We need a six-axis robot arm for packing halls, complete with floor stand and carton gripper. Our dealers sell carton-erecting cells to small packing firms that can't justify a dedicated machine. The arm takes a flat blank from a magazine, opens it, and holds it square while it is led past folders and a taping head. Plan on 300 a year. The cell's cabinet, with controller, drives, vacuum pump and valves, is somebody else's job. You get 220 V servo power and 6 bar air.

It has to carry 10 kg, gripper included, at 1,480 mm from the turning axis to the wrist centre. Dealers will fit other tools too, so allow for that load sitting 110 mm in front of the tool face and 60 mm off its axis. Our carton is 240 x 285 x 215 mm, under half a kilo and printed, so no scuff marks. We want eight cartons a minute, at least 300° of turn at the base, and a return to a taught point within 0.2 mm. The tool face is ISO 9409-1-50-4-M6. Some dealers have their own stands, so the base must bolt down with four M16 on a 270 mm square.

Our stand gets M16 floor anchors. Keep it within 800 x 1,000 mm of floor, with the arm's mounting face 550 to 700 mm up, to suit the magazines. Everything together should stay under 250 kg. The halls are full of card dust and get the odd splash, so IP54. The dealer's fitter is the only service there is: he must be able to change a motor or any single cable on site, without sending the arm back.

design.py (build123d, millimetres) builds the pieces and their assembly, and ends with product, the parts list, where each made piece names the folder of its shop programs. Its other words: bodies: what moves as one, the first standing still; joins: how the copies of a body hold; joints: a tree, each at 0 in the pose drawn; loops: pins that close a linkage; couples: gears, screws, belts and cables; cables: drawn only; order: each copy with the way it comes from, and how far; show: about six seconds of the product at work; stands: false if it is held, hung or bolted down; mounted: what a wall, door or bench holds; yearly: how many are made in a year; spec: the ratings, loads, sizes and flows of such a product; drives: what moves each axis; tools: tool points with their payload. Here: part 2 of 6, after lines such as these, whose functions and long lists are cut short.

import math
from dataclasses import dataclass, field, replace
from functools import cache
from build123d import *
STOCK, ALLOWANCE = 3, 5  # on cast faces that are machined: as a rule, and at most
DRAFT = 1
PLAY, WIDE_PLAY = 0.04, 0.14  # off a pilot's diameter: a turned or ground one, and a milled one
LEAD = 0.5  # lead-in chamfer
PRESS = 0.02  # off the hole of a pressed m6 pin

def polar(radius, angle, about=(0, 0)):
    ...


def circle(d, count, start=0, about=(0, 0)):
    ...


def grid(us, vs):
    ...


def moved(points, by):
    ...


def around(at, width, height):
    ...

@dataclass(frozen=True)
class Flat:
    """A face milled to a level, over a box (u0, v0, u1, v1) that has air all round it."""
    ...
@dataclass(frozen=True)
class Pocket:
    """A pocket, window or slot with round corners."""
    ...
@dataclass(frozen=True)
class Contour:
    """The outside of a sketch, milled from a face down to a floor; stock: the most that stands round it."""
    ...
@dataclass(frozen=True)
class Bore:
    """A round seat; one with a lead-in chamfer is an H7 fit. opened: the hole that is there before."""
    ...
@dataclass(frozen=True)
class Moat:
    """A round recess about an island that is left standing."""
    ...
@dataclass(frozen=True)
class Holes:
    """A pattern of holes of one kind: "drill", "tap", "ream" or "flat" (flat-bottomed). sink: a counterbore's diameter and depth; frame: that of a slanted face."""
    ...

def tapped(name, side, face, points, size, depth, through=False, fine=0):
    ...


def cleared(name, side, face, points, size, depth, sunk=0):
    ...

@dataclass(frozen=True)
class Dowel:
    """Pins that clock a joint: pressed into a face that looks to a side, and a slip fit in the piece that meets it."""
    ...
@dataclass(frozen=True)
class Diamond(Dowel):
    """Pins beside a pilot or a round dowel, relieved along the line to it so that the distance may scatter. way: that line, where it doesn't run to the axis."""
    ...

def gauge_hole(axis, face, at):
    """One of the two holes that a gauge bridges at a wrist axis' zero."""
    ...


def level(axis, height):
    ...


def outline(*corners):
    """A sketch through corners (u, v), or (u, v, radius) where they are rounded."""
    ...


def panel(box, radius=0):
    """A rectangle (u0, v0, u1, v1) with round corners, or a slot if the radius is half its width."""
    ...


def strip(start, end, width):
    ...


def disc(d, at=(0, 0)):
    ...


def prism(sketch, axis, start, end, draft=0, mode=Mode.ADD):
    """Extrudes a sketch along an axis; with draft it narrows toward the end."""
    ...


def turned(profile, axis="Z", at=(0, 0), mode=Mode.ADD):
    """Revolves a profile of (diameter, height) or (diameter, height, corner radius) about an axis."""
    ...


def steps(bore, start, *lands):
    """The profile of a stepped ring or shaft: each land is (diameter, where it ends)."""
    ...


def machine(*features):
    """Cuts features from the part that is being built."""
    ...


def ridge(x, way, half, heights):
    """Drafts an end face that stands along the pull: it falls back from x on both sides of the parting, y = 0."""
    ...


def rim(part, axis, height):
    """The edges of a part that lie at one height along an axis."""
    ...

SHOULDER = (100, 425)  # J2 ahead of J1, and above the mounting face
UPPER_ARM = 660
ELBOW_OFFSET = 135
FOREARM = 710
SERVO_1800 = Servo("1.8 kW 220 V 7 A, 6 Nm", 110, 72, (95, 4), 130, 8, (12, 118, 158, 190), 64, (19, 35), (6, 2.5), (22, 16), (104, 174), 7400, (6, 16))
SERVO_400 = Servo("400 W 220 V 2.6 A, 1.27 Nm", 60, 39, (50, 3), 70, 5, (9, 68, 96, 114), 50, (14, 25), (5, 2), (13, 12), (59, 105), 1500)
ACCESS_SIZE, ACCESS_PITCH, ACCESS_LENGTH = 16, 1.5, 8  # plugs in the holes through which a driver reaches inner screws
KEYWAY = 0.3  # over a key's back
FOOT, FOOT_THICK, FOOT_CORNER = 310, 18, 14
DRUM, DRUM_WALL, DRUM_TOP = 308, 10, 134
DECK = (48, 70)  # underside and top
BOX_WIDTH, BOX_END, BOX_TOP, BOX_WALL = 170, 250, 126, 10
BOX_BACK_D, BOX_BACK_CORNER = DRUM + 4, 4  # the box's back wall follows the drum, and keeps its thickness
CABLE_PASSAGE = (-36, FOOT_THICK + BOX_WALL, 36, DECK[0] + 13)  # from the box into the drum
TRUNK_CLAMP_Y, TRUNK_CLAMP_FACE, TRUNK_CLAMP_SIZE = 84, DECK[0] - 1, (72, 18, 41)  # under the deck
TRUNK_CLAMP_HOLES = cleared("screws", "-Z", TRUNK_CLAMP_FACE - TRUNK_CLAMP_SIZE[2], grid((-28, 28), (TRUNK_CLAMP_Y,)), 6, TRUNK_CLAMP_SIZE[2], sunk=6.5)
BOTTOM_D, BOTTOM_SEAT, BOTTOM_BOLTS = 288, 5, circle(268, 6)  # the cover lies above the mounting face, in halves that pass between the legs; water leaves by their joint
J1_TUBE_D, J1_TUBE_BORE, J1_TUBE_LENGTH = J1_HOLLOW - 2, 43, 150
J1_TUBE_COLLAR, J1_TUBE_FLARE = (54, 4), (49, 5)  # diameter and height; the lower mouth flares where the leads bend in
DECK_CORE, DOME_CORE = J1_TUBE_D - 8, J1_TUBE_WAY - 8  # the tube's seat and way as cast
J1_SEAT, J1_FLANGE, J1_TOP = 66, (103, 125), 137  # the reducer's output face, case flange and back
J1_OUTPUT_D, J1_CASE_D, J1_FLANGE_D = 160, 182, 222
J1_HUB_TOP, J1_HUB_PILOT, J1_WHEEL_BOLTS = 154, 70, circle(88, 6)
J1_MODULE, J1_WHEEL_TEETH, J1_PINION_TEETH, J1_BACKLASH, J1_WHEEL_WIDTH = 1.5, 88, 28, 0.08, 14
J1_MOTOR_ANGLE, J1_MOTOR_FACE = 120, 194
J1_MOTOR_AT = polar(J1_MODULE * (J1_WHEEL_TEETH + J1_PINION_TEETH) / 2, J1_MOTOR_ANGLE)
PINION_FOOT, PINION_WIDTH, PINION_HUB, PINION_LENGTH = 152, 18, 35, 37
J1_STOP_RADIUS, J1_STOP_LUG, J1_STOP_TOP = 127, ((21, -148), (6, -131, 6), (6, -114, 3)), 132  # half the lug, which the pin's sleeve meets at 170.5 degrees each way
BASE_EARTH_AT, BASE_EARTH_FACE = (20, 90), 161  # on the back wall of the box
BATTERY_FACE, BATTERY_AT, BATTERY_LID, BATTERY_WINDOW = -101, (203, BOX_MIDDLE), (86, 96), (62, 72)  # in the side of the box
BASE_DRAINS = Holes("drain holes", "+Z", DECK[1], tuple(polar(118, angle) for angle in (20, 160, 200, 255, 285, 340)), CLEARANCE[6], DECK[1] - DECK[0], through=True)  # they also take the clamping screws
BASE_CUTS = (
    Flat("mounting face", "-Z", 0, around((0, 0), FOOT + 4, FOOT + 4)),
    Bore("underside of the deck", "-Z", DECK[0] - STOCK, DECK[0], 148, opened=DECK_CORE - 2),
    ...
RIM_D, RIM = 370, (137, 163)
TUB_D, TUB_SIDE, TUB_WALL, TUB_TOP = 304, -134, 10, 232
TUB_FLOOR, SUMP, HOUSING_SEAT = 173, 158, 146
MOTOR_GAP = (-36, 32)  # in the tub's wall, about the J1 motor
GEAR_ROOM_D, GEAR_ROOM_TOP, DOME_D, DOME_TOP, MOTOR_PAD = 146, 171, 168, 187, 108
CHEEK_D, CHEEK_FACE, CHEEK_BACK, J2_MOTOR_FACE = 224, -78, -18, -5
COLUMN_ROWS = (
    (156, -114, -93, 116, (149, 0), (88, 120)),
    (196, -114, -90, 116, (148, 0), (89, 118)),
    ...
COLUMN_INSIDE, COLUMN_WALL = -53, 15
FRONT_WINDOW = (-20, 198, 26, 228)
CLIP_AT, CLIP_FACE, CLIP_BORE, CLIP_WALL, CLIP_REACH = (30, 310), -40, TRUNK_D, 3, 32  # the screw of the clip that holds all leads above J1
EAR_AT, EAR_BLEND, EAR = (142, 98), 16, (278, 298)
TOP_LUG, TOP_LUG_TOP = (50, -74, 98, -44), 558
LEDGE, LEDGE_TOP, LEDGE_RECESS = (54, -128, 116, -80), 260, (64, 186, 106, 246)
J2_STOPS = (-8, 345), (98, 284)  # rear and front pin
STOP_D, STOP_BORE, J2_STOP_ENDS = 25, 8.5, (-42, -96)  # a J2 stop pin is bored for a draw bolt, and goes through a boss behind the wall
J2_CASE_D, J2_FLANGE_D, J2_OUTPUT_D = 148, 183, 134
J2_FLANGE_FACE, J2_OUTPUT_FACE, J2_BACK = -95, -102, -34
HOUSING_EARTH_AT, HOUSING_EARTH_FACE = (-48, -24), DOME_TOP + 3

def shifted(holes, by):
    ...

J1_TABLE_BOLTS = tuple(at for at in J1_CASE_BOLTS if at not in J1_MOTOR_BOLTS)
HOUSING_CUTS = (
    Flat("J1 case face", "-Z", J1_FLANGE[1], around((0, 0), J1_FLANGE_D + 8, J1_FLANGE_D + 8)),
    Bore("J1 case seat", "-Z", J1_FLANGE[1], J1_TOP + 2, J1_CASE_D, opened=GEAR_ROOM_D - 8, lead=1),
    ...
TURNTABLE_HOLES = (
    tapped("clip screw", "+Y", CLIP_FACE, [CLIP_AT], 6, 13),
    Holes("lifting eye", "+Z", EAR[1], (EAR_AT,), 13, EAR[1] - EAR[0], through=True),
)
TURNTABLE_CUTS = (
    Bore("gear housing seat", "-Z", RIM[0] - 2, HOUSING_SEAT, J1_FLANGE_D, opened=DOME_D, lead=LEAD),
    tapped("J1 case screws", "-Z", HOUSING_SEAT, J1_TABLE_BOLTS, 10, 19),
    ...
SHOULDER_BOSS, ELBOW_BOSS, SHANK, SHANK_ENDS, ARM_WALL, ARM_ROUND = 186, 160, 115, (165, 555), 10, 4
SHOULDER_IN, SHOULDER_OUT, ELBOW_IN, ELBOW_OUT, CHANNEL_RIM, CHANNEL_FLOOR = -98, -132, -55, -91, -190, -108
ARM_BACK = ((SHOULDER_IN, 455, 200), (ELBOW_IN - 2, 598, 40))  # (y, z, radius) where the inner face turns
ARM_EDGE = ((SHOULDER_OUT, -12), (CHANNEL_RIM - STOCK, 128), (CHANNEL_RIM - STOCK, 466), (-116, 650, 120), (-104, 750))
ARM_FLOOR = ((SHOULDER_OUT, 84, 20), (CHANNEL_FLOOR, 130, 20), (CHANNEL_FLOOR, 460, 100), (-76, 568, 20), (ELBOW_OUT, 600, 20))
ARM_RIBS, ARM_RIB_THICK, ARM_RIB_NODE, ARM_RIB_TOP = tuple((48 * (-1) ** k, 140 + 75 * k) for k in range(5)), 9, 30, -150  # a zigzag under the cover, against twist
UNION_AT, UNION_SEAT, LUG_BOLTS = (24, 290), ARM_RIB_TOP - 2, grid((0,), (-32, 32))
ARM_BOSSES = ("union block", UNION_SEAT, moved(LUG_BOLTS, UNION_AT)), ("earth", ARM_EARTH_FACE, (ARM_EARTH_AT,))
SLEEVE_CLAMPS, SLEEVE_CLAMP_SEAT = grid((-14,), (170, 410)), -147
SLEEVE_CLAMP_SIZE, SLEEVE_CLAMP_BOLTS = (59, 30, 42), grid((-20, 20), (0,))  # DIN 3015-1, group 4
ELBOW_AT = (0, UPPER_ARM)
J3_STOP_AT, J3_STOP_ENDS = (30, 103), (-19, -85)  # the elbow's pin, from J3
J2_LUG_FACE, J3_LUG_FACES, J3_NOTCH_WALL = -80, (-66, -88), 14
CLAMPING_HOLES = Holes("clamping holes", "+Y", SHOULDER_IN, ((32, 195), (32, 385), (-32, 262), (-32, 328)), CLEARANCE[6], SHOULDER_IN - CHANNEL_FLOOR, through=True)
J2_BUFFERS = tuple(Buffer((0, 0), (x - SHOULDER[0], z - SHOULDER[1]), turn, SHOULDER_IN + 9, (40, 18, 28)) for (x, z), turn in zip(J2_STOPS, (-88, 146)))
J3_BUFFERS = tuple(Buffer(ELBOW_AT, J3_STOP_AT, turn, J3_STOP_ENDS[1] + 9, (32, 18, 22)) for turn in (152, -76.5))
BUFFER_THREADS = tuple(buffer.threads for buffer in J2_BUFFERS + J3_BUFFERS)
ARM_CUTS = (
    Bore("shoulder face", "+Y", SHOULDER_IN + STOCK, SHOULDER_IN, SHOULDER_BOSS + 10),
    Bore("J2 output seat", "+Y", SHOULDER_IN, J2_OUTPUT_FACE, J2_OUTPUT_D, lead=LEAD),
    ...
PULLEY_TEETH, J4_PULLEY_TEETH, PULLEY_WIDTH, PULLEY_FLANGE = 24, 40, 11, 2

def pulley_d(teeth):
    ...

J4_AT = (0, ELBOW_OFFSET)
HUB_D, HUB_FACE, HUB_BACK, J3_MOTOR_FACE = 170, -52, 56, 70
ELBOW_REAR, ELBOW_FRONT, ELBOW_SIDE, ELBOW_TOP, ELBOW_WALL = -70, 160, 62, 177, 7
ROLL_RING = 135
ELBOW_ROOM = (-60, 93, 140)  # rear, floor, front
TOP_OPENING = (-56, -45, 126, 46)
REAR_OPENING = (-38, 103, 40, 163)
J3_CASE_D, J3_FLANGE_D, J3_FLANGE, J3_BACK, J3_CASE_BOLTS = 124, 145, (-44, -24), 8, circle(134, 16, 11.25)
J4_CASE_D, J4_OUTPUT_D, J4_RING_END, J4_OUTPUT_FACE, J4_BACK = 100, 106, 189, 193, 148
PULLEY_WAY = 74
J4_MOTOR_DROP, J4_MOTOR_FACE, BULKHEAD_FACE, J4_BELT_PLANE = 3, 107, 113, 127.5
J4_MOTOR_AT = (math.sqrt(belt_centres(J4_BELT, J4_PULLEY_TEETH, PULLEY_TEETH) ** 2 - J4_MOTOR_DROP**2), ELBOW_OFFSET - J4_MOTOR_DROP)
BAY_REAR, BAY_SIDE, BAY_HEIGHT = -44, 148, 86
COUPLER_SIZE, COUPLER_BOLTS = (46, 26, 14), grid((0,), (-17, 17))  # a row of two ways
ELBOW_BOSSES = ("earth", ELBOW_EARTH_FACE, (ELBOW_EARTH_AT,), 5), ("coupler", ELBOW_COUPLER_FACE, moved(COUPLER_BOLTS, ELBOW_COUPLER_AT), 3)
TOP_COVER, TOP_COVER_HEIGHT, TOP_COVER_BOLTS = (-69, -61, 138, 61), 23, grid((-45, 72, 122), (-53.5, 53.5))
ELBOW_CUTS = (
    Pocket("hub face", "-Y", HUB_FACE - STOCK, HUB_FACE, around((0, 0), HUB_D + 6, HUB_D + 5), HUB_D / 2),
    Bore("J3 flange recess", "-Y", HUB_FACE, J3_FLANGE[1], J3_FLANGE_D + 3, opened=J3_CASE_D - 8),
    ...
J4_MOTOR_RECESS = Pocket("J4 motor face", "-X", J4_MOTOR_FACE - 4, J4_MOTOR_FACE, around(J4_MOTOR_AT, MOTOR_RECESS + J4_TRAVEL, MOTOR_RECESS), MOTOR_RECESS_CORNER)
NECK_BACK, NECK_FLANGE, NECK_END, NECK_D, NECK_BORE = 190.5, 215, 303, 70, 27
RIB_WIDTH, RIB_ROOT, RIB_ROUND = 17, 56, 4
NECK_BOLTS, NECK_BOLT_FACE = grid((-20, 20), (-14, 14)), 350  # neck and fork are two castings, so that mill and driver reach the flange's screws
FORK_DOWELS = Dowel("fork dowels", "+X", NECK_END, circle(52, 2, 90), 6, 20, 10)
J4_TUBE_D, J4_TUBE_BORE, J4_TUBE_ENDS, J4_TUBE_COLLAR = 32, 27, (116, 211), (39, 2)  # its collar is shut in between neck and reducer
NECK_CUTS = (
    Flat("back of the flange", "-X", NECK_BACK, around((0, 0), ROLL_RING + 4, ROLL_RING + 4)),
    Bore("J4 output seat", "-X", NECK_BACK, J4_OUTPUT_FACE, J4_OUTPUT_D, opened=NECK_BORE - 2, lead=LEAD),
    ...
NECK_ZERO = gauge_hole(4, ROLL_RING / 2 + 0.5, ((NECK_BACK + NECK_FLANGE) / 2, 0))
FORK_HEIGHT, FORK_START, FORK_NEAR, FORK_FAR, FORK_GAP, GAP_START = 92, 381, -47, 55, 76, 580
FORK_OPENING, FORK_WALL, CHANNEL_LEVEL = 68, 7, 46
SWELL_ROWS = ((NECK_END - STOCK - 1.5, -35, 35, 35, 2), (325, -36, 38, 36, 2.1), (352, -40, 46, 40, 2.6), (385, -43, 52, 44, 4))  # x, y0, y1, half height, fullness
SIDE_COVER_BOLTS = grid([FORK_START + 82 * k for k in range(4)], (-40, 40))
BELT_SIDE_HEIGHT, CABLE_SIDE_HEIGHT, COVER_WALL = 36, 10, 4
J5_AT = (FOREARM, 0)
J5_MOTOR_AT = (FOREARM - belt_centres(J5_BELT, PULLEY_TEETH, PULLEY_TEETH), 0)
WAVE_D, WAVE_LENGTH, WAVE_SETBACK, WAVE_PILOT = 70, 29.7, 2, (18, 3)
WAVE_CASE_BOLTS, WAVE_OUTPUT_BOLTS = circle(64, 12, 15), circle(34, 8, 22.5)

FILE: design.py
WAVE_CASE_PIN, WAVE_OUTPUT_PIN = (32, 0), (-20, 0)
WAVE_SPIGOT, WAVE_PLATE = WAVE_PILOT[1] - 0.5, 6.3  # the spigot in its output, and the plate that closes its back
J5_OUTPUT_FACE, J5_HOUSING_SEAT, J5_BELT_PLANE = -28, FORK_NEAR + 3, -70
J5_BACK = J5_OUTPUT_FACE - WAVE_LENGTH
J5_HOUSING_D, J5_HOUSING_FLANGE, J5_HOUSING_BOLTS = 75, (84, 4), circle(78, 8, 22.5)
INPUT_BEARING = (15, 24, 5)  # 6802
PILOT_BEARING, PILOT_END_PLAY = (6, 15, 5), 0.2  # 696, on the input shaft's inner end; its outer ring slides in the reducer's output
J5_HOUSING_DOWEL = Dowel("J5 housing dowel", "-Y", J5_HOUSING_SEAT, ((39.5, 0),), 3, 8, 4)
J5_CASE_DOWEL = Diamond("J5 case dowel", "+Y", J5_BACK, (WAVE_CASE_PIN,), 3, 8, 4)
J5_OUTPUT_DOWEL = Diamond("J5 output dowel", "-Y", J5_OUTPUT_FACE, (WAVE_OUTPUT_PIN,), 3, 8, 4)
J5_PLATE, J5_PLATE_THICK, J5_PLATE_BOLTS = (-74, -30, 55, 30), 6, grid((-60,), (-20, 20)) + grid((44,), (-11, 11))  # the front screws stand between the belt's runs
J5_JACK_PIN = Dowel("J5 jack pin", "-Y", FORK_NEAR, ((-56, 0),), 6, 16, -FORK_NEAR - FORK_GAP / 2, through=True)  # the plate's jack screw pushes on it
COUPLER_AT, COUPLER_SEAT = (604, 0), CHANNEL_LEVEL - 1  # of the J6 leads
TRAY_D, TRAY_TAIL, TRAY_BOLTS = 74.4, (-64, -22, -20, 22), grid((-55,), (-14, 14))  # of the ribbons' coil, from J5; it has the coupler's seat
TRUNNION_SEAT, TRUNNION_FLANGE, TRUNNION_PILOT, TRUNNION_BORE, TRUNNION_CIRCLE = 43, (64, 3.5), 48, 30, 56
TRUNNION_BOLTS = circle(TRUNNION_CIRCLE, 4, 45)
WRIST_BEARING = (35, 47, 7)  # 6807
BEARING_FLOOR = 0.5  # of room behind it: its outer ring slides, and the reducer alone places the wrist along J5
PILOT_SEAT = Bore("trunnion seat", "+Y", TRUNNION_SEAT, FORK_GAP / 2 - 1, TRUNNION_PILOT, J5_AT, lead=LEAD)
FORK_CUTS = (
    Flat("belt side", "-Y", FORK_NEAR, (FORK_START - 50, -50, FOREARM + 50, 50)),
    Pocket("J5 motor window", "-Y", FORK_NEAR, -FORK_GAP / 2 + 1, (J5_MOTOR_AT[0] - 48, -32, J5_MOTOR_AT[0] + 34, 32), 6.5),
    Bore("J5 housing seat", "-Y", FORK_NEAR, J5_HOUSING_SEAT, J5_HOUSING_FLANGE[0] + 1, J5_AT),
    Bore("J5 case seat", "-Y", J5_HOUSING_SEAT, -FORK_GAP / 2 + 1, WAVE_D, J5_AT, lead=LEAD),
    tapped("J5 housing screws", "-Y", J5_HOUSING_SEAT, moved(J5_HOUSING_BOLTS, J5_AT), 3, -J5_HOUSING_SEAT - FORK_GAP / 2, through=True),
    shifted(J5_HOUSING_DOWEL.seat_in(-J5_HOUSING_SEAT - FORK_GAP / 2), J5_AT),
    shifted(J5_JACK_PIN.seat, J5_MOTOR_AT),
    tapped("J5 motor plate screws", "-Y", FORK_NEAR, moved(J5_PLATE_BOLTS, J5_MOTOR_AT), 4, -FORK_NEAR - FORK_GAP / 2, through=True),
    tapped("belt cover screws", "-Y", FORK_NEAR, SIDE_COVER_BOLTS[:-2], 4, 10),
    tapped("belt cover screws in the cheek", "-Y", FORK_NEAR, SIDE_COVER_BOLTS[-2:], 4, -FORK_NEAR - FORK_GAP / 2, through=True),
    Flat("cable side", "+Y", FORK_FAR, (FORK_START - 50, -50, FOREARM + 50, 50)),
    Bore("tray seat", "+Y", FORK_FAR, COUPLER_SEAT, TRAY_D + 0.6, J5_AT),
    Bore("trunnion flange seat", "+Y", COUPLER_SEAT, TRUNNION_SEAT, TRUNNION_FLANGE[0] + 1, J5_AT),
    PILOT_SEAT,
    tapped("trunnion screws", "+Y", TRUNNION_SEAT, moved(TRUNNION_BOLTS, J5_AT), 3, TRUNNION_SEAT - FORK_GAP / 2, through=True),
    tapped("cable cover screws", "+Y", FORK_FAR, SIDE_COVER_BOLTS, 4, 10),
    Pocket("neck screws' face", "+Y", FORK_FAR, NECK_BOLTS[0][0] - 8, (NECK_BOLT_FACE, -31.5, FORK_START + 14, 31.5), 10.5),
    Pocket("coupler seat", "+Y", CHANNEL_LEVEL + 1, COUPLER_SEAT, (COUPLER_AT[0] - COUPLER_SIZE[0] / 2 - 2, TRAY_TAIL[1] - 1, FOREARM + TRAY_TAIL[2], TRAY_TAIL[3] + 1), 6.5),
    tapped("coupler and tray screws", "+Y", COUPLER_SEAT, moved(COUPLER_BOLTS, COUPLER_AT) + moved(TRAY_BOLTS, J5_AT), 3, COUPLER_SEAT - FORK_GAP / 2, through=True),
    Flat("neck face", "-X", NECK_END, around((0, 0), NECK_D + 8, NECK_D + 8)),
    cleared("neck screws", "-X", NECK_END, NECK_BOLTS, 8, NECK_BOLT_FACE - NECK_END),
    FORK_DOWELS.socket,
)
FORK_HOLES = (
    tapped("access holes", "+X", GAP_START, NECK_BOLTS, ACCESS_SIZE, FORK_WALL + 1, through=True, fine=ACCESS_PITCH),
    gauge_hole(5, FORK_HEIGHT / 2 + 0.5, (FOREARM, (FORK_GAP / 2 + FORK_FAR) / 2)),
)

# ---------------------------------------------------------------- wrist, about J5 with x toward the tool
BARREL_D, BARREL_SIDE, NOSE_D, NOSE_END = 90, 36.5, 73, 50
TAIL_D, TAIL_END = 64, -74  # round the J6 motor's brake and encoder, between the fork's cheeks
WRIST_ROOM_D, WRIST_ROOM, NOSE_BORE, NOSE_DEPTH = 80, (-22, 24), 55, 12
MOTOR_ROOM_D, MOTOR_ROOM_END = 54, -66
J6_MOTOR_FACE, J6_PLATE_END = NOSE_END - 2, NOSE_END + WAVE_PLATE
J6_OUTPUT_FACE = J6_PLATE_END + WAVE_LENGTH
J6_OUTPUT_TURN = -45  # keeps its dowel from the tool's screws
J6_CASE_DOWEL = Diamond("J6 case dowel", "+X", J6_PLATE_END, (WAVE_CASE_PIN,), 3, 16, 12)  # through the motor plate
J6_OUTPUT_DOWEL = Diamond("J6 output dowel", "-X", J6_OUTPUT_FACE, (polar(WAVE_OUTPUT_PIN[0], J6_OUTPUT_TURN),), 3, 8, 4)
J5_OUTPUT_SINKS = Holes("J5 output screw heads", "+Y", WRIST_ROOM[0] + 1, WAVE_OUTPUT_BOLTS, 10.5, 3.5, "flat")
DRUM_KEY, DRUM_COLLAR = (43, 17.5), 1.5  # a rounded square that drives the ribbons' drum, whose collar is shut in behind the bearing
DRUM_SEAT = BARREL_SIDE - WRIST_BEARING[2] - BEARING_FLOOR - DRUM_COLLAR
WRIST_CUTS = (
    Flat("reducer side", "-Y", -BARREL_SIDE, (-48, -48, NOSE_END + 6, 48)),
    Bore("room for the J5 case", "-Y", -BARREL_SIDE, J5_OUTPUT_FACE - WAVE_SPIGOT, WAVE_D + 2),
    Moat("J5 output seat", "-Y", J5_OUTPUT_FACE - WAVE_SPIGOT, J5_OUTPUT_FACE, WAVE_D + 2, WAVE_PILOT[0] - PLAY),
    Moat("room for the case screws' heads", "-Y", J5_OUTPUT_FACE, J5_OUTPUT_FACE + 2, WAVE_D + 2, 56),
    cleared("J5 output screws", "-Y", J5_OUTPUT_FACE, WAVE_OUTPUT_BOLTS, 6, WRIST_ROOM[0] - J5_OUTPUT_FACE),
    J5_OUTPUT_DOWEL.seat_in(WRIST_ROOM[0] - J5_OUTPUT_FACE),
    Flat("bearing side", "+Y", BARREL_SIDE, (-48, -48, NOSE_END + 6, 48)),
    Bore("bearing seat", "+Y", BARREL_SIDE, DRUM_SEAT, WRIST_BEARING[1] + PLAY / 2, opened=36, lead=LEAD),
    Pocket("drum key", "+Y", DRUM_SEAT, WRIST_ROOM[1] - 4, around((0, 0), DRUM_KEY[0], DRUM_KEY[0]), DRUM_KEY[1]),
    J5_OUTPUT_SINKS,
    Flat("nose face", "+X", NOSE_END, around((0, 0), NOSE_D + 6, NOSE_D + 6)),
    Bore("J6 plate seat", "+X", NOSE_END, NOSE_END - NOSE_DEPTH, NOSE_BORE, opened=NOSE_BORE - 9, lead=LEAD),
    tapped("J6 case screws", "+X", NOSE_END, WAVE_CASE_BOLTS, 3, 8),
    J6_CASE_DOWEL.far_socket(NOSE_END),
)
WRIST_ZEROS = gauge_hole(5, BARREL_D / 2 + 0.5, (0, WRIST_ROOM[1] + 6)), gauge_hole(6, NOSE_D / 2 + 0.5, (NOSE_END - 6, 0))  # the J6 gauge's other pin goes in the tool dowel's hole
# Tool flange to ISO 9409-1-50-4-M6
FLANGE_D, FLANGE_RECESS, FLANGE_BOLTS, FLANGE_DOWEL = 63, (31.5, 6.5), circle(50, 4), (polar(25, 45),)

# ---------------------------------------------------------------- gripper, from the flange face with z up
ADAPTER_D, ADAPTER_END, BLOCK_END, BLOCK_SIZE, BLOCK_BOLTS = 82, 36, 78, (94, 70), circle(60, 4, 45)
BAR, BAR_THICK, BAR_PLACES, BAR_BOLTS = 20, 10, (-35, 35), (-26, 26)
RAIL_SPREAD, RAIL_TIP = 60, -150
RAIL_BACK, RAIL_FRONT = BLOCK_END + BAR_THICK, BLOCK_END + 2 * BAR_THICK
CUP_D, CUP_HEIGHT, RAIL_CUPS = 40, 35, (-70, 70)  # the height under vacuum; all metal stays 12 behind the lips
CARTON_FACE = RAIL_FRONT + CUP_HEIGHT
CARTON = ((CARTON_FACE, CARTON_FACE + 240), (-140, 145), (-135, 80))
HINGE_AT = (CARTON_FACE, CARTON[1][1])  # on the carton's fold, so that the cups keep their places: the jaw's rollers run round it in the rails
JAW_SWING, ROLLER_ORBIT, ROLLER_ANGLES, ROLLER_D, ROLLER_PIN, TRACK_WALL = 90, 50, (120, 150), 10, 8, 6
ROLLERS = tuple(polar(ROLLER_ORBIT, angle, HINGE_AT) for angle in ROLLER_ANGLES)
JAW_FRONT = CARTON[1][1] + CUP_HEIGHT
JAW_SPREAD, JAW_CUPS, JAW_BRIDGE = RAIL_SPREAD - BAR - 1.5, (CARTON_FACE + 82, CARTON_FACE + 180), CARTON_FACE + 131
CYLINDER_STROKE, CYLINDER_PIN, FOOT_BOLTS = 50, 6, (-13, 13)
ROD_SHOULDER, ROD_THREAD, ROD_EYE, EYE_SCREWED = 82 + CYLINDER_STROKE, 16, 30, 10  # XC and AM of ISO 6432, drawn in; the eye, to ISO 12240-4 K, sets the jaw by 2 each way
CYLINDER_OUT = ROD_SHOULDER + ROD_THREAD + ROD_EYE - EYE_SCREWED + CYLINDER_STROKE  # from pin to pin
LEVER_AT = polar(CYLINDER_STROKE / math.sqrt(2), 135, HINGE_AT)
CYLINDER_PIVOT = (LEVER_AT[0], LEVER_AT[1] - CYLINDER_OUT)
EDGE_STOCK, FRAME_PINS = 1, ((-6.5, -6.5), (6.5, 6.5))  # milled off the laser's edge under bars and bridge; a dowel and a diamond pin beside a screw keep the tracks in line
GALLERY, HOLDER = 62, (30, 34)  # the vacuum gallery's x, and a cup holder's width and height
FINGER_BOLTS, FINGER_TIP, FINGER_THICK = (-6, 6), -170, 6


# ================================================================ castings
def drum_bore():
    return DRUM - 2 * DRUM_WALL

@cache
def base_body():
    """The base as it is moulded, before its cores."""
    foot = panel(around((0, 0), FOOT + 2, FOOT + 2), FOOT_CORNER)
    with BuildPart() as drum:
        turned([(0, FOOT_THICK), (DRUM + 12, FOOT_THICK), (DRUM + 2.5, FOOT_THICK + 0.5, 5), (DRUM - 2, DRUM_TOP + STOCK), (0, DRUM_TOP + STOCK)])
        prism(foot, "Z", FOOT_THICK, DRUM_TOP + STOCK, mode=Mode.INTERSECT)
    with BuildPart() as box:
        prism(panel((-BOX_WIDTH / 2 - 1, 100, BOX_WIDTH / 2 + 1, BOX_END + STOCK + 1), 3), "Z", FOOT_THICK, BOX_TOP, DRAFT)
        fillet(rim(box, "Z", BOX_TOP).filter_by(Axis.Y), 1)
    with BuildPart() as base:
        prism(foot, "Z", FOOT_THICK, -STOCK, DRAFT)
        add([drum.part, box.part])
        prism(panel((BATTERY_FACE - STOCK - 1, BATTERY_AT[0] - BATTERY_LID[0] / 2 - 2, -BOX_WIDTH / 2 + BOX_WALL, BATTERY_AT[0] + BATTERY_LID[0] / 2 + 2), 3), "Z", FOOT_THICK, BOX_TOP - 3, DRAFT)
        turned([(0, DRUM_TOP + STOCK), (drum_bore() + 2, DRUM_TOP + STOCK), (drum_bore() - 2, DECK[1], 6), (188, DECK[1]), (180, DECK[1] + STOCK), (0, DECK[1] + STOCK)], mode=Mode.SUBTRACT)
        prism(outline(*J1_STOP_LUG, *((-x, *rest) for x, *rest in J1_STOP_LUG[::-1])), "Z", DECK[1] - 1, J1_STOP_TOP, DRAFT)
    return base.part


@cache
def base_room():
    """The cable room under the deck and in the connector box, with the core's prints."""
    half, start, end = BOX_WIDTH / 2 - BOX_WALL - 1, 112, BOX_END + 30
    with BuildSketch() as plan:
        add(panel((-half, start, half, end)))
        Circle(BOX_BACK_D / 2, mode=Mode.SUBTRACT)
        fillet(plan.vertices().group_by(Axis.Y)[0], BOX_BACK_CORNER)
    with BuildPart() as box:
        prism(panel((-half, FOOT_THICK + BOX_WALL, half, BOX_TOP - BOX_WALL), 5), "Y", start, end)
        prism(plan.sketch, "Z", FOOT_THICK, BOX_TOP, mode=Mode.INTERSECT)
    with BuildPart() as room:
        turned([(0, -30), (drum_bore() - 4, -30), (drum_bore(), FOOT_THICK), (drum_bore() - 2, DECK[0] + 2, 6), (150, DECK[0] + 2), (140, DECK[0] - STOCK), (DECK_CORE, DECK[0] - STOCK), (DECK_CORE, DECK[1] + 25), (0, DECK[1] + 25)])
        add(box.part)
        prism(panel(around(BATTERY_AT, BATTERY_WINDOW[0] + 4, BATTERY_WINDOW[1] + 4), 6), "X", BATTERY_FACE + BOX_WALL, 0)
        prism(panel(CABLE_PASSAGE, 5), "Y", start, 160)
        for at in BOTTOM_BOLTS:
            prism(strip(at, (1.1 * at[0], 1.1 * at[1]), 20), "Z", DECK[0] + 3, BOTTOM_SEAT - STOCK, 2 * DRAFT, Mode.SUBTRACT)
        for at in TRUNK_CLAMP_HOLES.points:
            prism(disc(23, at), "Z", DECK[0] + 3, TRUNK_CLAMP_FACE - 2, 8 * DRAFT, Mode.SUBTRACT)
        prism(disc(20, BASE_EARTH_AT), "Y", BOX_BACK_D / 2 - 4, BASE_EARTH_FACE + 2, 8 * DRAFT, Mode.SUBTRACT)
    return room.part


def make_base():
    with BuildPart() as base:
        add(base_body())
        add(base_room(), mode=Mode.SUBTRACT)
        machine(BASE_DRAINS, *BASE_CUTS)
    return base.part


def column_section(z, rear, near, corner, bulge, far):
    """The cheek's wall and the curved front wall that braces it."""
    inner_far = (far[0] - COLUMN_WALL, far[1] - 0.08 * (far[1] - near) + 4)
    with BuildSketch(level("Z", z)) as section:
        with BuildLine():
            Polyline((corner - COLUMN_WALL + 0.16 * (bulge[0] - corner) * 3, COLUMN_INSIDE), (rear, COLUMN_INSIDE), (rear, near), (corner, near))
            ThreePointArc((corner, near), bulge, far)
            Line(far, inner_far)
            ThreePointArc(inner_far, (bulge[0] - COLUMN_WALL, bulge[1] + 4), (corner - COLUMN_WALL + 0.16 * (bulge[0] - corner) * 3, COLUMN_INSIDE))
        make_face()
        fillet(section.vertices(), 5)
    return section.sketch


def tub_plan(inset=0):
    with BuildSketch() as plan:
        Circle(TUB_D / 2 - inset)
        with Locations((0, TUB_SIDE - STOCK + inset * 1.2)):
            Rectangle(TUB_D * 2, TUB_D, align=(Align.CENTER, Align.MAX), mode=Mode.SUBTRACT)
        fillet(plan.vertices().filter_by(lambda corner: corner.Y < -50), 10)
    return plan.sketch


def motor_pad(over=0):
    with BuildSketch() as pad:
        with Locations(J1_MOTOR_AT):
            RectangleRounded(MOTOR_PAD + 2 * over, MOTOR_PAD + 2 * over, 10 + over, rotation=J1_MOTOR_ANGLE)
    return pad.sketch


@cache
def housing_body():
    under, top = J1_FLANGE[1] - STOCK, HOUSING_SEAT - 2
    with BuildPart() as housing:
        turned([(0, under), (J1_FLANGE_D + 2 * STOCK - 1, under), (J1_FLANGE_D + 2 * STOCK, top), (DOME_D + 2, top, 4), (DOME_D, DOME_TOP, 8), (0, DOME_TOP)])
        for at in J1_TABLE_BOLTS:
            prism(disc(20, tuple(0.98 * part for part in at)), "Z", top, HOUSING_SEAT + STOCK, 3 * DRAFT)
        prism(motor_pad(1), "Z", top, J1_MOTOR_FACE + STOCK, DRAFT)
        prism(disc(20, HOUSING_EARTH_AT), "Z", DOME_TOP - 1, HOUSING_EARTH_FACE + 2, 8 * DRAFT)
    return housing.part


@cache
def gear_room():
    """The core under the dome, with its prints."""
    with BuildPart() as room:
        turned([(0, J1_FLANGE[1] - 30), (GEAR_ROOM_D, J1_FLANGE[1] - 30), (GEAR_ROOM_D, GEAR_ROOM_TOP, 4), (DOME_CORE, GEAR_ROOM_TOP), (DOME_CORE, DOME_TOP + 25), (0, DOME_TOP + 25)])
    return room.part


def housing_pilot():
    return Contour("pilot", "-Z", J1_FLANGE[1], HOUSING_SEAT - 2, disc(J1_FLANGE_D - WIDE_PLAY), STOCK, 20)


def make_gear_housing():
    with BuildPart() as housing:
        add(housing_body())
        add(gear_room(), mode=Mode.SUBTRACT)
        machine(*HOUSING_CUTS, housing_pilot())
    return housing.part


@cache
def turntable_table():
    """Rim and tub."""
    with BuildPart() as tub:
        prism(tub_plan(), "Z", RIM[1] - 4, TUB_TOP, DRAFT)
        fillet(rim(tub, "Z", TUB_TOP), 4)
        prism(tub_plan(TUB_WALL + 1), "Z", TUB_TOP + 1, SUMP, 2 * DRAFT, Mode.SUBTRACT)
        prism(outline((0, 0), *(polar(TUB_D, J1_MOTOR_ANGLE + turn) for turn in MOTOR_GAP)), "Z", TUB_TOP + 1, RIM[1] - 5, 6 * DRAFT, Mode.SUBTRACT)
    with BuildPart() as table:
        turned([(0, RIM[0] - 1), (J1_FLANGE_D + 12, RIM[0] - 1), (J1_FLANGE_D + 16, RIM[0]), (RIM_D - 1, RIM[0], 8), (RIM_D, sum(RIM) / 2), (RIM_D - 1, RIM[1], 11), (0, RIM[1])])
        prism(tub_plan(TUB_WALL + 4), "Z", RIM[1], SUMP, 8, Mode.SUBTRACT)
        turned([(0, SUMP - 1), (J1_FLANGE_D + 16, SUMP - 1), (J1_FLANGE_D + 8, TUB_FLOOR, 4), (0, TUB_FLOOR)])
        prism(disc(40, (-J1_STOP_RADIUS, 0)), "Z", SUMP - 1, TUB_FLOOR, 2 * DRAFT)
        add(tub.part)
    return table.part


@cache
def turntable_column():
    """Column, shoulder cheek and lugs."""
    with BuildPart() as ear:
        prism(outline((114, 78), (146, 26), (EAR_AT[0] + 26, EAR_AT[1] + 2, 14), (EAR_AT[0] - 2, EAR_AT[1] + 28, 14)), "Z", EAR[0] - EAR_BLEND, EAR[1] + EAR_BLEND)
        for face, way in zip(EAR, (-1, 1)):
            turned([(0, face), (130, face, EAR_BLEND + 6), (140, face + way * 40), (0, face + way * 40)], "Z", (EAR_AT[0] + 2, EAR_AT[1] + 14), Mode.SUBTRACT)
    with BuildPart() as column:
        loft([column_section(*row) for row in COLUMN_ROWS])
        turned([(0, CHEEK_FACE - STOCK), (J2_FLANGE_D + 2, CHEEK_FACE - STOCK), (J2_FLANGE_D + 9, CHEEK_FACE - 1), (CHEEK_D, CHEEK_FACE - 1, 4), (CHEEK_D - 2, CHEEK_BACK, 12), (160, CHEEK_BACK), (150, J2_MOTOR_FACE + STOCK), (0, J2_MOTOR_FACE + STOCK)], "Y", SHOULDER)
        prism(panel(TOP_LUG, 5), "Z", SHOULDER[1] + 80, TOP_LUG_TOP + STOCK, DRAFT)
        add(ear.part)
        for at in J2_STOPS:
            prism(disc(2 * STOP_D, at), "Y", COLUMN_INSIDE - 2, J2_STOP_ENDS[0], 6 * DRAFT)
        prism(disc(24, CLIP_AT), "Y", COLUMN_INSIDE - 2, CLIP_FACE, 6 * DRAFT)
        prism(outline((LEDGE[0], LEDGE[1], 5), (LEDGE[2], LEDGE[1], 5), (LEDGE[2] + 8, LEDGE[3] + 6), (LEDGE[0], LEDGE[3] + 6)), "Z", SUMP - 1, LEDGE_TOP)
        prism(outline((LEDGE[1] + 4, LEDGE_TOP - 2), (LEDGE[3] + 6, LEDGE_TOP - 2), (LEDGE[3] + 6, LEDGE_TOP + 50)), "X", LEDGE[0] + 6, LEDGE[0] + 20)
    return column.part


@cache
def turntable_body():
    with BuildPart() as body:
        add(turntable_table())
        add(turntable_column())
        turned([(0, RIM[0] - 2), (DOME_D + 12, RIM[0] - 2), (DOME_D + 8, DOME_TOP + 4, 8), (0, DOME_TOP + 4)], mode=Mode.SUBTRACT)
        prism(motor_pad(4), "Z", RIM[0] - 2, J1_MOTOR_FACE + 2, DRAFT, Mode.SUBTRACT)
        prism(panel(FRONT_WINDOW, 4), "X", 112, 160, mode=Mode.SUBTRACT)
        prism(panel(LEDGE_RECESS, 6), "Y", TUB_SIDE - 10, LEDGE[1] + 20, 3, Mode.SUBTRACT)
        turned(steps(0, CHEEK_FACE - 10, (J2_CASE_D - 2 * STOCK, J2_BACK - 1), (38, J2_MOTOR_FACE + 10)), "Y", SHOULDER, Mode.SUBTRACT)
    return body.part


def make_turntable():
    with BuildPart() as turntable:
        add(turntable_body())
        machine(*TURNTABLE_CUTS, *TURNTABLE_HOLES)
    return turntable.part


def arm_plan(inset=0):
    """The upper arm seen along its axes: two bosses that flare into a straight shank."""
    half, ends = SHANK / 2 - inset, []
    for centre, boss, neck in ((0, SHOULDER_BOSS, SHANK_ENDS[0]), (UPPER_ARM, ELBOW_BOSS, SHANK_ENDS[1])):
        radius, rise = boss / 2 - inset, neck - centre
        angle = math.atan2(rise, half) - math.copysign(math.acos(radius / math.hypot(half, rise)), rise)
        ends.append((polar(radius, math.degrees(angle), (0, centre)), (0, centre - math.copysign(radius, rise))))
    with BuildSketch() as plan:
        with BuildLine():
            for (x, z), tip in ends:
                ThreePointArc((x, z), tip, (-x, z))
            for side in (-1, 1):
                Polyline(*((side * x, z) for x, z in (ends[0][0], (half, SHANK_ENDS[0]), (half, SHANK_ENDS[1]), ends[1][0])))
        make_face()
        fillet(plan.vertices().filter_by(lambda corner: min(abs(corner.Y - z) for z in SHANK_ENDS) < 1e-3), 90)
    return plan.sketch


def arm_ribs():
    """A round node blunts each sharp corner between rib and wall."""
    with BuildSketch() as ribs:
        add([strip(start, end, ARM_RIB_THICK) for start, end in zip(ARM_RIBS, ARM_RIBS[1:])])
        add([disc(ARM_RIB_NODE, at) for at in ARM_RIBS])
        add(arm_plan(ARM_WALL / 2), mode=Mode.INTERSECT)
    return ribs.sketch


def j2_lug():
    """One block on the inner face carries both buffers."""
    half = J2_BUFFERS[0].size[0] / 2 + 1
    rear, front = ([(*buffer.corner(-half), 1), (*buffer.corner(half), 1), (*buffer.corner(half, 16), 8)] for buffer in J2_BUFFERS)
    return outline(*rear, *front[::-1])


def j3_lug(buffer, root):
    half = buffer.size[0] / 2 + 1
    return outline(buffer.corner(-root), (*buffer.corner(half), 1), (*buffer.corner(half, 14), 6), buffer.corner(-root - 10, root + 10))


def j3_notch(wall=0):
    """The rear buffer lies in the flank, where the pin can follow it."""
    rear = J3_BUFFERS[0]
    half, mouth = rear.size[0] / 2 + 2, -rear.size[2] - STOP_D - 10
    return outline((*rear.corner(-half - wall, wall), 2 + wall), rear.corner(2 * half, wall), rear.corner(2 * half, mouth), rear.corner(-half - wall, mouth))


@cache
def arm_body():
    low, high, outside = -100, UPPER_ARM + 100, CHANNEL_RIM - 20
    with BuildPart() as channel:
        prism(arm_plan(ARM_WALL + 1), "Y", CHANNEL_RIM - 4, ELBOW_IN, DRAFT)
        prism(outline((outside, low), (SHOULDER_OUT, low), *ARM_FLOOR, (ELBOW_OUT, high), (outside, high)), "X", -100, 100, mode=Mode.INTERSECT)
    with BuildPart() as arm:
        prism(arm_plan(), "Y", ELBOW_IN + STOCK, outside, DRAFT)
        prism(outline((SHOULDER_OUT, low), *ARM_EDGE, (ELBOW_IN - 2, ARM_EDGE[-1][1]), *ARM_BACK[::-1], (SHOULDER_IN, low)), "X", -100, 100, mode=Mode.INTERSECT)
        fillet(arm.faces().filter_by(lambda face: face.normal_at().Y > 0.5).edges().filter_by(lambda edge: edge.center().X != 0 or edge.geom_type != GeomType.LINE), ARM_ROUND)
        add(channel.part, mode=Mode.SUBTRACT)
        prism(arm_ribs(), "Y", CHANNEL_FLOOR + 3, ARM_RIB_TOP, DRAFT)
        for _, face, points in ARM_BOSSES:
            for at in points:
                prism(disc(19, at), "Y", CHANNEL_FLOOR + 1, face - 2, 2 * DRAFT)
        for x, z in moved(LUG_BOLTS, UNION_AT):  # each boss runs into a rib or the wall, so that no thin sand stands between them
            prism(strip((x, z), (x - 4, (2 * z + UNION_AT[1]) / 3), 17), "Y", CHANNEL_FLOOR + 1, ARM_RIB_TOP + 1, DRAFT)
        for at in SLEEVE_CLAMPS:
            outer, inner = moved(SLEEVE_CLAMP_BOLTS, at)
            prism(strip(outer, (outer[0] - ARM_WALL - 2, outer[1]), 19) + disc(19, inner), "Y", CHANNEL_FLOOR + 1, ARM_RIB_TOP, 2 * DRAFT)
        prism(j2_lug(), "Y", SHOULDER_IN - ARM_ROUND, J2_LUG_FACE)
        for buffer, root in zip(J3_BUFFERS, (4, 40)):
            prism(j3_lug(buffer, root), "Y", *J3_LUG_FACES)
        prism(j3_notch(J3_NOTCH_WALL) & arm_plan(ARM_WALL / 2), "Y", J3_BUFFERS[0].y, J3_LUG_FACES[1] - ARM_WALL, 2 * DRAFT)
        prism(j3_notch(), "Y", J3_LUG_FACES[1], ELBOW_IN, mode=Mode.SUBTRACT)
        prism(disc(SHOULDER_BOSS - 10), "Y", SHOULDER_IN + STOCK, SHOULDER_IN - 2, DRAFT)
        prism(disc(ELBOW_BOSS - 8, ELBOW_AT), "Y", ELBOW_IN + STOCK, ELBOW_IN - 12, DRAFT)
    return arm.part


def make_upper_arm():
    with BuildPart() as arm:
        add(arm_body())
        machine(CLAMPING_HOLES, *BUFFER_THREADS, *ARM_CUTS)
    return arm.part


@cache
def elbow_body():
    """The elbow housing as it is moulded, parted in the arm's plane."""
    rear, front, top = ELBOW_REAR - STOCK - 1, ELBOW_FRONT + STOCK + 1, ELBOW_TOP + STOCK + 1
    side = outline((rear, top, 3), (rear, 86), (rear + 6, 78), (rear + 6, 0), (66, 0), (100, 66, 45), (front, 76, 3), (front, top - 8), (ELBOW_ROOM[2] + 4, top - 8), (ELBOW_ROOM[2], top))
    with BuildPart() as flank:
        prism(outline((rear + 1, top - 1, 3), (rear + 1, 114, 8), (56, 114, 12), (84, 82, 12), (front - 2, 80, 3), (front - 2, top - 9), (ELBOW_ROOM[2] + 3, top - 9), (ELBOW_ROOM[2] - 1, top - 1)), "Y", HUB_FACE + 4, -ELBOW_SIDE, DRAFT)
        fillet(rim(flank, "Y", -ELBOW_SIDE), 2.5)
    with BuildPart() as bay:
        prism(panel((BAY_REAR, J4_MOTOR_AT[1] - BAY_HEIGHT / 2 - 1, front - 0.8, J4_MOTOR_AT[1] + BAY_HEIGHT / 2), 5), "Y", 40, BAY_SIDE, DRAFT)
        fillet(rim(bay, "Y", BAY_SIDE), 3)
    with BuildPart() as collar:
        prism(disc(ROLL_RING, J4_AT), "X", ELBOW_ROOM[2] - 1.5, front)
        ridge(front - 0.2, 1, ROLL_RING, (0, 2 * ELBOW_OFFSET))
        ridge(ELBOW_ROOM[2] - 1, -1, ROLL_RING, (0, 2 * ELBOW_OFFSET))
    with BuildPart() as elbow:
        prism(side, "Y", 0, HUB_FACE + 1, DRAFT)
        prism(side, "Y", 0, HUB_BACK - 2, DRAFT)
        prism(panel((rear + 1, 88, ELBOW_ROOM[2] - 4, top - 1), 3), "Y", 48, ELBOW_SIDE, DRAFT)
        add(flank.part)
        add(bay.part)
        turned([(0, HUB_FACE - STOCK), (HUB_D - 2, HUB_FACE - STOCK), (HUB_D, 0), (HUB_D - 2, HUB_BACK, 8), (124, J3_MOTOR_FACE + STOCK), (0, J3_MOTOR_FACE + STOCK)], "Y")
        add(collar.part)
    return elbow.part


@cache
def elbow_rooms():
    """The box with the J4 motor's bay, and the J3 reducer's room, with the cores' prints."""
    rear, floor, front = ELBOW_ROOM
    bay_floor, bay_roof = J4_MOTOR_AT[1] - 35, J4_MOTOR_AT[1] + 35
    with BuildPart() as box:
        prism(panel((rear, floor, front, bay_roof + 4), 6), "Y", TOP_OPENING[1], TOP_OPENING[3])
        prism(panel(TOP_OPENING, 8), "Z", bay_roof - 10, ELBOW_TOP + 30)
        prism(panel(REAR_OPENING, 8), "X", ELBOW_REAR - 30, rear + 10)
        turned(steps(0, front - 30, (PULLEY_WAY, J4_BACK - 1), (J4_CASE_D - 2 * STOCK, ELBOW_FRONT + 30)), "X", J4_AT)
        prism(panel((BAY_REAR + ELBOW_WALL, bay_floor, J4_MOTOR_FACE - 2, bay_roof), 4), "Y", 30, BAY_SIDE - ELBOW_WALL)
        prism(panel((BULKHEAD_FACE + 2, bay_floor + 4, front, bay_roof - 4), 4), "Y", 30, BAY_SIDE - ELBOW_WALL)
        prism(disc(STOP_D + 19, J3_STOP_AT), "Y", TOP_OPENING[1] - 1, J3_STOP_ENDS[0], 2 * DRAFT, Mode.SUBTRACT)
        for _, face, points, _ in ELBOW_BOSSES:
            for at in points:
                prism(disc(20, at), "Z", floor - 1, face + 2, 8 * DRAFT, Mode.SUBTRACT)
    with BuildPart() as hub:
        turned([(0, HUB_FACE - 30), (J3_CASE_D - 2 * STOCK, HUB_FACE - 30), (J3_CASE_D - 2 * STOCK, J3_MOTOR_FACE - 20, 22), (38, J3_MOTOR_FACE - 20), (38, J3_MOTOR_FACE + 25), (0, J3_MOTOR_FACE + 25)], "Y")
    return box.part, hub.part


def make_elbow():
    with BuildPart() as elbow:
        add(elbow_body())
        add(elbow_rooms(), mode=Mode.SUBTRACT)
        machine(*ELBOW_CUTS, J4_MOTOR_RECESS)
    return elbow.part


@cache
def neck_body():
    with BuildPart() as rib:
        loft([level("X", x) * panel((-width / 2, 20, width / 2, height), RIB_ROUND) for x, width, height in ((NECK_FLANGE - 4, RIB_WIDTH, RIB_ROOT), (NECK_END + STOCK, RIB_WIDTH - 4, NECK_D / 2 + 1))])
    with BuildPart() as neck:
        turned([(0, NECK_BACK - STOCK), (ROLL_RING + 0.5, NECK_BACK - STOCK), (ROLL_RING - 0.5, NECK_FLANGE, 3), (NECK_D + 3.2, NECK_FLANGE, 3), (NECK_D, NECK_END + STOCK), (0, NECK_END + STOCK)], "X")
        with Locations(*(Rot(90 * k, 0, 0) for k in range(4))):
            add(rib.part)
    return neck.part


@cache
def neck_core():
    """The cable way, with the core's prints."""
    with BuildPart() as core:
        turned([(0, NECK_BACK - 30), (NECK_BORE - 3, NECK_BACK - 30), (NECK_BORE, NECK_BACK - STOCK), (NECK_BORE, NECK_END + STOCK), (NECK_BORE - 3, NECK_END + 30), (0, NECK_END + 30)], "X")
    return core.part


def make_neck():
    with BuildPart() as neck:
        add(neck_body())
        add(neck_core(), mode=Mode.SUBTRACT)
        machine(*NECK_CUTS, NECK_ZERO)
    return neck.part


def fork_plan(height):
    return panel((FORK_START - height / 2, -height / 2, FOREARM + height / 2, height / 2), height / 2)


def swell_section(x, y0, y1, half, fullness):
    """A section between an ellipse (fullness 2) and a rectangle."""
    def full(value):
        return math.copysign(abs(value) ** (2 / fullness), round(value, 9)) * (abs(value) > 1e-9)

    with BuildSketch(level("X", x)) as section:
        with BuildLine():
            Spline(*(((y0 + y1) / 2 + (y1 - y0) / 2 * full(u), half * full(v)) for u, v in circle(2, 32, 90)), periodic=True)
        make_face()
    return section.sketch


@cache
def fork_body():
    with BuildPart() as fork:
        prism(fork_plan(FORK_HEIGHT + 1.8), "Y", 0, FORK_NEAR - STOCK, DRAFT)
        prism(fork_plan(FORK_HEIGHT + 1.8), "Y", 0, FORK_FAR + STOCK, DRAFT)
        loft([swell_section(*row) for row in SWELL_ROWS])
        ridge(NECK_END - STOCK - 1, -1, NECK_D, (-NECK_D, NECK_D))
    return fork.part


@cache
def fork_rooms():
    """The motor room with its cable ways, and the gap for the wrist, with the cores' prints."""
    half = FORK_HEIGHT / 2 - FORK_WALL
    with BuildPart() as room:
        prism(fork_plan(FORK_OPENING), "Y", CHANNEL_LEVEL, FORK_FAR + 25)
        prism(outline((NECK_BOLT_FACE + STOCK, -30, 26), (GAP_START - FORK_WALL - 1, -30, 5), (GAP_START - FORK_WALL - 1, 30, 5), (NECK_BOLT_FACE + STOCK, 30, 26)), "Y", -FORK_GAP / 2, CHANNEL_LEVEL + 1)
        prism(panel((-FORK_GAP / 2, -half, 40, half), 6), "X", FORK_START + 10, GAP_START - FORK_WALL - 1)
        prism(disc(NECK_BORE), "X", NECK_END - 30, FORK_START)
    with BuildPart() as gap:
        prism(panel((GAP_START, -FORK_GAP / 2, FOREARM + 75, FORK_GAP / 2), 10), "Z", -70, 70)
    return room.part, gap.part


def make_fork():
    with BuildPart() as fork:
        add(fork_body())
        add(fork_rooms(), mode=Mode.SUBTRACT)
        machine(*FORK_CUTS, *FORK_HOLES)
    return fork.part


@cache
def wrist_body():
    side = BARREL_SIDE + STOCK
    with BuildPart() as wrist:
        turned([(0, -side), (BARREL_D - 0.4, -side, 6), (BARREL_D + 1, 0), (BARREL_D - 0.4, side, 6), (0, side)], "Y")
        prism(disc(NOSE_D), "X", 0, NOSE_END + STOCK + 1.5)
        ridge(NOSE_END + STOCK + 1, 1, NOSE_D, (-NOSE_D, NOSE_D))
        turned([(0, TAIL_END), (TAIL_D, TAIL_END + 2, 8), (TAIL_D, 0), (0, 0)], "X")
    return wrist.part

@cache
def wrist_room():
    with BuildPart() as motor:
        turned([(0, MOTOR_ROOM_END), (MOTOR_ROOM_D, MOTOR_ROOM_END, 3), (MOTOR_ROOM_D, NOSE_END - NOSE_DEPTH + 1), (0, NOSE_END - NOSE_DEPTH + 1)], "X")
        prism(panel(around((0, 0), 2 * BARREL_D, BARREL_D)), "Y", *WRIST_ROOM, mode=Mode.INTERSECT)
    with BuildPart() as room:
        turned([(0, WRIST_ROOM[0]), (WRIST_ROOM_D, WRIST_ROOM[0], 4), (WRIST_ROOM_D, WRIST_ROOM[1], 4), (38, WRIST_ROOM[1]), (38, BARREL_SIDE + 25), (0, BARREL_SIDE + 25)], "Y")
        add(motor.part)
        prism(disc(NOSE_BORE - 7), "X", NOSE_END - NOSE_DEPTH, NOSE_END + 28)
    return room.part


def make_wrist():
    with BuildPart() as wrist:
        add(wrist_body())
        add(wrist_room(), mode=Mode.SUBTRACT)
        machine(*WRIST_CUTS, *WRIST_ZEROS)
    return wrist.part


# Cast covers lie with their sealing face at z = 0.
@dataclass(frozen=True)
class Cover:
    box: tuple
    corner: float
    height: float
    slope: float
    edge: float
    bolts: tuple
    reliefs: tuple = ()

    @property
    def holes(self):
        return cleared("screws", "+Z", COVER_SEAT + 2.5, self.bolts, 4, COVER_SEAT + 2.5, sunk=2.5)

    def plan(self, inset):
        x0, y0, x1, y1 = self.box
        return panel((x0 + inset, y0 + inset, x1 - inset, y1 - inset), self.corner - inset)

    @property
    def flare(self):
        return STOCK * math.tan(math.radians(self.slope))

    @property
    def cuts(self):
        x0, y0, x1, y1 = self.box
        return Flat("sealing face", "-Z", 0, (x0 - 6, y0 - 6, x1 + 6, y1 + 6)), *self.reliefs, self.holes


SIDE_COVER_BOX = (FORK_START - FORK_HEIGHT / 2, -FORK_HEIGHT / 2, FOREARM + FORK_HEIGHT / 2, FORK_HEIGHT / 2)
PLATE_RELIEF = Pocket("room for the motor plate", "-Z", 0, J5_PLATE_THICK + 4, around((SIDE_COVER_BOLTS[2][0], 0), 36, 2 * J5_PLATE[3] + 5), 8.5)
HOUSING_RELIEFS = tuple(Bore("room for the J5 housing", "-Z", 0, depth, d, J5_AT, opened=66) for d, depth in ((J5_HOUSING_FLANGE[0] + 0.6, 4.5), (J5_HOUSING_D + 2, 18)))
BELT_SIDE = Cover(SIDE_COVER_BOX, FORK_HEIGHT / 2, BELT_SIDE_HEIGHT, 12, 8, SIDE_COVER_BOLTS, (PLATE_RELIEF, *HOUSING_RELIEFS))
CABLE_SIDE = Cover(SIDE_COVER_BOX, FORK_HEIGHT / 2, CABLE_SIDE_HEIGHT, 12, 3, SIDE_COVER_BOLTS)
ELBOW_LID = Cover(TOP_COVER, 20, TOP_COVER_HEIGHT, 28, 6, TOP_COVER_BOLTS)
SCALLOP, COVER_SEAT = 10, 4
LID_PADS, LID_PAD_HEIGHT, LID_RIDGE = grid((78, 112), (-24,)), 4, (84, -8, 92, 40)


@cache
def cover_body(cover):
    """The outside, with a scallop over each screw."""
    with BuildPart() as body:
        prism(cover.plan(-cover.flare), "Z", -STOCK, cover.height, cover.slope)
        fillet(rim(body, "Z", cover.height), cover.edge)
        for x, y in cover.bolts:
            prism(panel(around((x, y + math.copysign(10, y)), SCALLOP, SCALLOP + 20), SCALLOP / 2), "Z", COVER_SEAT + 1.6, cover.height + 1, -2 * DRAFT, Mode.SUBTRACT)
        if cover is ELBOW_LID:
            for at in LID_PADS:
                prism(disc(18, at), "Z", cover.height - 1, cover.height + LID_PAD_HEIGHT, 15)
            prism(panel(LID_RIDGE, 4), "Z", cover.height - 1, cover.height + 3, 15)
    return body.part


@cache
def cover_room(cover):
    with BuildPart() as room:
        prism(cover.plan(COVER_WALL + 0.5 - cover.flare), "Z", -STOCK, cover.height - COVER_WALL, cover.slope)
        fillet(rim(room, "Z", cover.height - COVER_WALL), max(cover.edge - COVER_WALL, 2.5))
        for at in cover.bolts:
            prism(disc(SCALLOP + 2 * COVER_WALL + 1, at), "Z", cover.height, -STOCK, 2 * DRAFT, Mode.SUBTRACT)
    return room.part


def cast_cover(cover):
    with BuildPart() as part:
        add(cover_body(cover))
        add(cover_room(cover), mode=Mode.SUBTRACT)
        machine(*cover.cuts)
    return part.part


def make_belt_side_cover():
    return cast_cover(BELT_SIDE)


def make_cable_side_cover():
    return cast_cover(CABLE_SIDE)


def make_elbow_lid():
    return cast_cover(ELBOW_LID)


# ================================================================ turned pieces, about z
def seat(d, mouth, floor):
    """The profile of a bore from its mouth, with the lead-in."""
    return [(d + 2 * LEAD, mouth), (d, mouth + math.copysign(LEAD, floor - mouth)), (d, floor)]


def spigot(d, tip, shoulder):
    """The profile of a land from its tip, with the lead-in."""
    return [(d - 2 * LEAD, tip), (d, tip + math.copysign(LEAD, shoulder - tip)), (d, shoulder)]


@dataclass(frozen=True)
class Round:
    """A turned piece: its outside and its bore, each as (diameter, z) from the top down."""
    outside: list
    bore: list

    @property
    def profile(self):
        return self.outside + self.bore[::-1]


def gear_teeth(module, teeth):
    """Involute teeth of 20 degrees, the first on +x."""
    pitch = module * teeth / 2
    base, root, tip = pitch * math.cos(math.radians(20)), pitch - 1.25 * module, pitch + module

    def half_angle(radius):
        involute = lambda r: math.tan(math.acos(min(base / r, 1))) - math.acos(min(base / r, 1))
        return math.degrees((math.pi * module / 2 - J1_BACKLASH) / (2 * pitch) + involute(pitch) - involute(radius))

    foot = max(base, root + 0.3 * module)
    with BuildSketch() as sketch:
        with BuildLine():
            for k in range(teeth):
                middle, gap = 360 * k / teeth, 360 / teeth
                for side in (-1, 1):
                    ThreePointArc(*(polar(r, middle + side * half_angle(r)) for r in (foot, (foot + tip) / 2, tip)))
                ThreePointArc(polar(tip, middle - half_angle(tip)), polar(tip, middle), polar(tip, middle + half_angle(tip)))
                ThreePointArc(polar(foot, middle + half_angle(foot)), polar(root, middle + gap / 2), polar(foot, middle + gap - half_angle(foot)))
        make_face()
    return sketch.sketch


def keyway(servo, length):
    prism(panel((0, -servo.key[0] / 2, servo.shaft[0] / 2 + servo.key[1] + KEYWAY, servo.key[0] / 2)), "Z", 0, length, mode=Mode.SUBTRACT)


J1_TUBE = Round(
    [(J1_TUBE_D - 2, J1_TUBE_LENGTH), (J1_TUBE_D - 2 * PLAY, J1_TUBE_LENGTH - 3), (J1_TUBE_D - 2 * PLAY, 0), (J1_TUBE_COLLAR[0], 0), (J1_TUBE_COLLAR[0], -J1_TUBE_COLLAR[1])],
    [*seat(J1_TUBE_BORE, J1_TUBE_LENGTH, J1_TUBE_FLARE[1] - J1_TUBE_COLLAR[1]), (J1_TUBE_FLARE[0], -J1_TUBE_COLLAR[1])])
J4_TUBE_LENGTH = J4_TUBE_ENDS[1] - J4_TUBE_ENDS[0]
COLLAR_BACK = J4_TUBE_ENDS[1] - J4_OUTPUT_FACE - 0.1
COLLAR_FRONT = COLLAR_BACK - J4_TUBE_COLLAR[1]
J4_TUBE = Round(
    [(J4_TUBE_D - 0.4, J4_TUBE_LENGTH), (J4_TUBE_D - 0.4, COLLAR_BACK), (J4_TUBE_COLLAR[0], COLLAR_BACK), (J4_TUBE_COLLAR[0], COLLAR_FRONT), *spigot(J4_TUBE_D + 4 * PRESS, 0, COLLAR_FRONT)[::-1]],
    [*seat(J4_TUBE_BORE, J4_TUBE_LENGTH, LEAD), (J4_TUBE_BORE + 2 * LEAD, 0)])
WHEEL_D, PINION_D = J1_MODULE * (J1_WHEEL_TEETH + 2), J1_MODULE * (J1_PINION_TEETH + 2)
WHEEL = Round([(WHEEL_D, J1_WHEEL_WIDTH), (WHEEL_D, 0)], [(J1_HUB_PILOT, J1_WHEEL_WIDTH), *seat(J1_HUB_PILOT, 0, 1)[1::-1]])
WHEEL_HOLES = cleared("hub screws", "+Z", J1_WHEEL_WIDTH, J1_WHEEL_BOLTS, 5, J1_WHEEL_WIDTH, sunk=5.5)
PINION = Round([*spigot(PINION_HUB, PINION_LENGTH, PINION_WIDTH), (PINION_D, PINION_WIDTH), (PINION_D, 0)], seat(SERVO_1800.shaft[0], PINION_LENGTH, 0))
PINION_SET_SCREW = tapped("set screw", "+Y", PINION_HUB / 2, [(0, (PINION_WIDTH + PINION_LENGTH) / 2)], 6, (PINION_HUB - SERVO_1800.shaft[0]) / 2 + 0.5, through=True)
PULLEY_LENGTH = PULLEY_FLANGE + PULLEY_WIDTH
PULLEY = Round([(pulley_d(PULLEY_TEETH) + 6, PULLEY_LENGTH), (pulley_d(PULLEY_TEETH) + 6, 0)], [(SERVO_400.shaft[0], PULLEY_LENGTH), *seat(SERVO_400.shaft[0], 0, 1)[1::-1]])
PULLEY_SET_SCREW = tapped("set screw", "+Y", pulley_d(PULLEY_TEETH) / 2, [(0, PULLEY_FLANGE + PULLEY_WIDTH / 2)], 4, (pulley_d(PULLEY_TEETH) - SERVO_400.shaft[0]) / 2 + 0.5, through=True)
J4_PULLEY_FACE = J4_BELT_PLANE + PULLEY_WIDTH / 2 + PULLEY_FLANGE
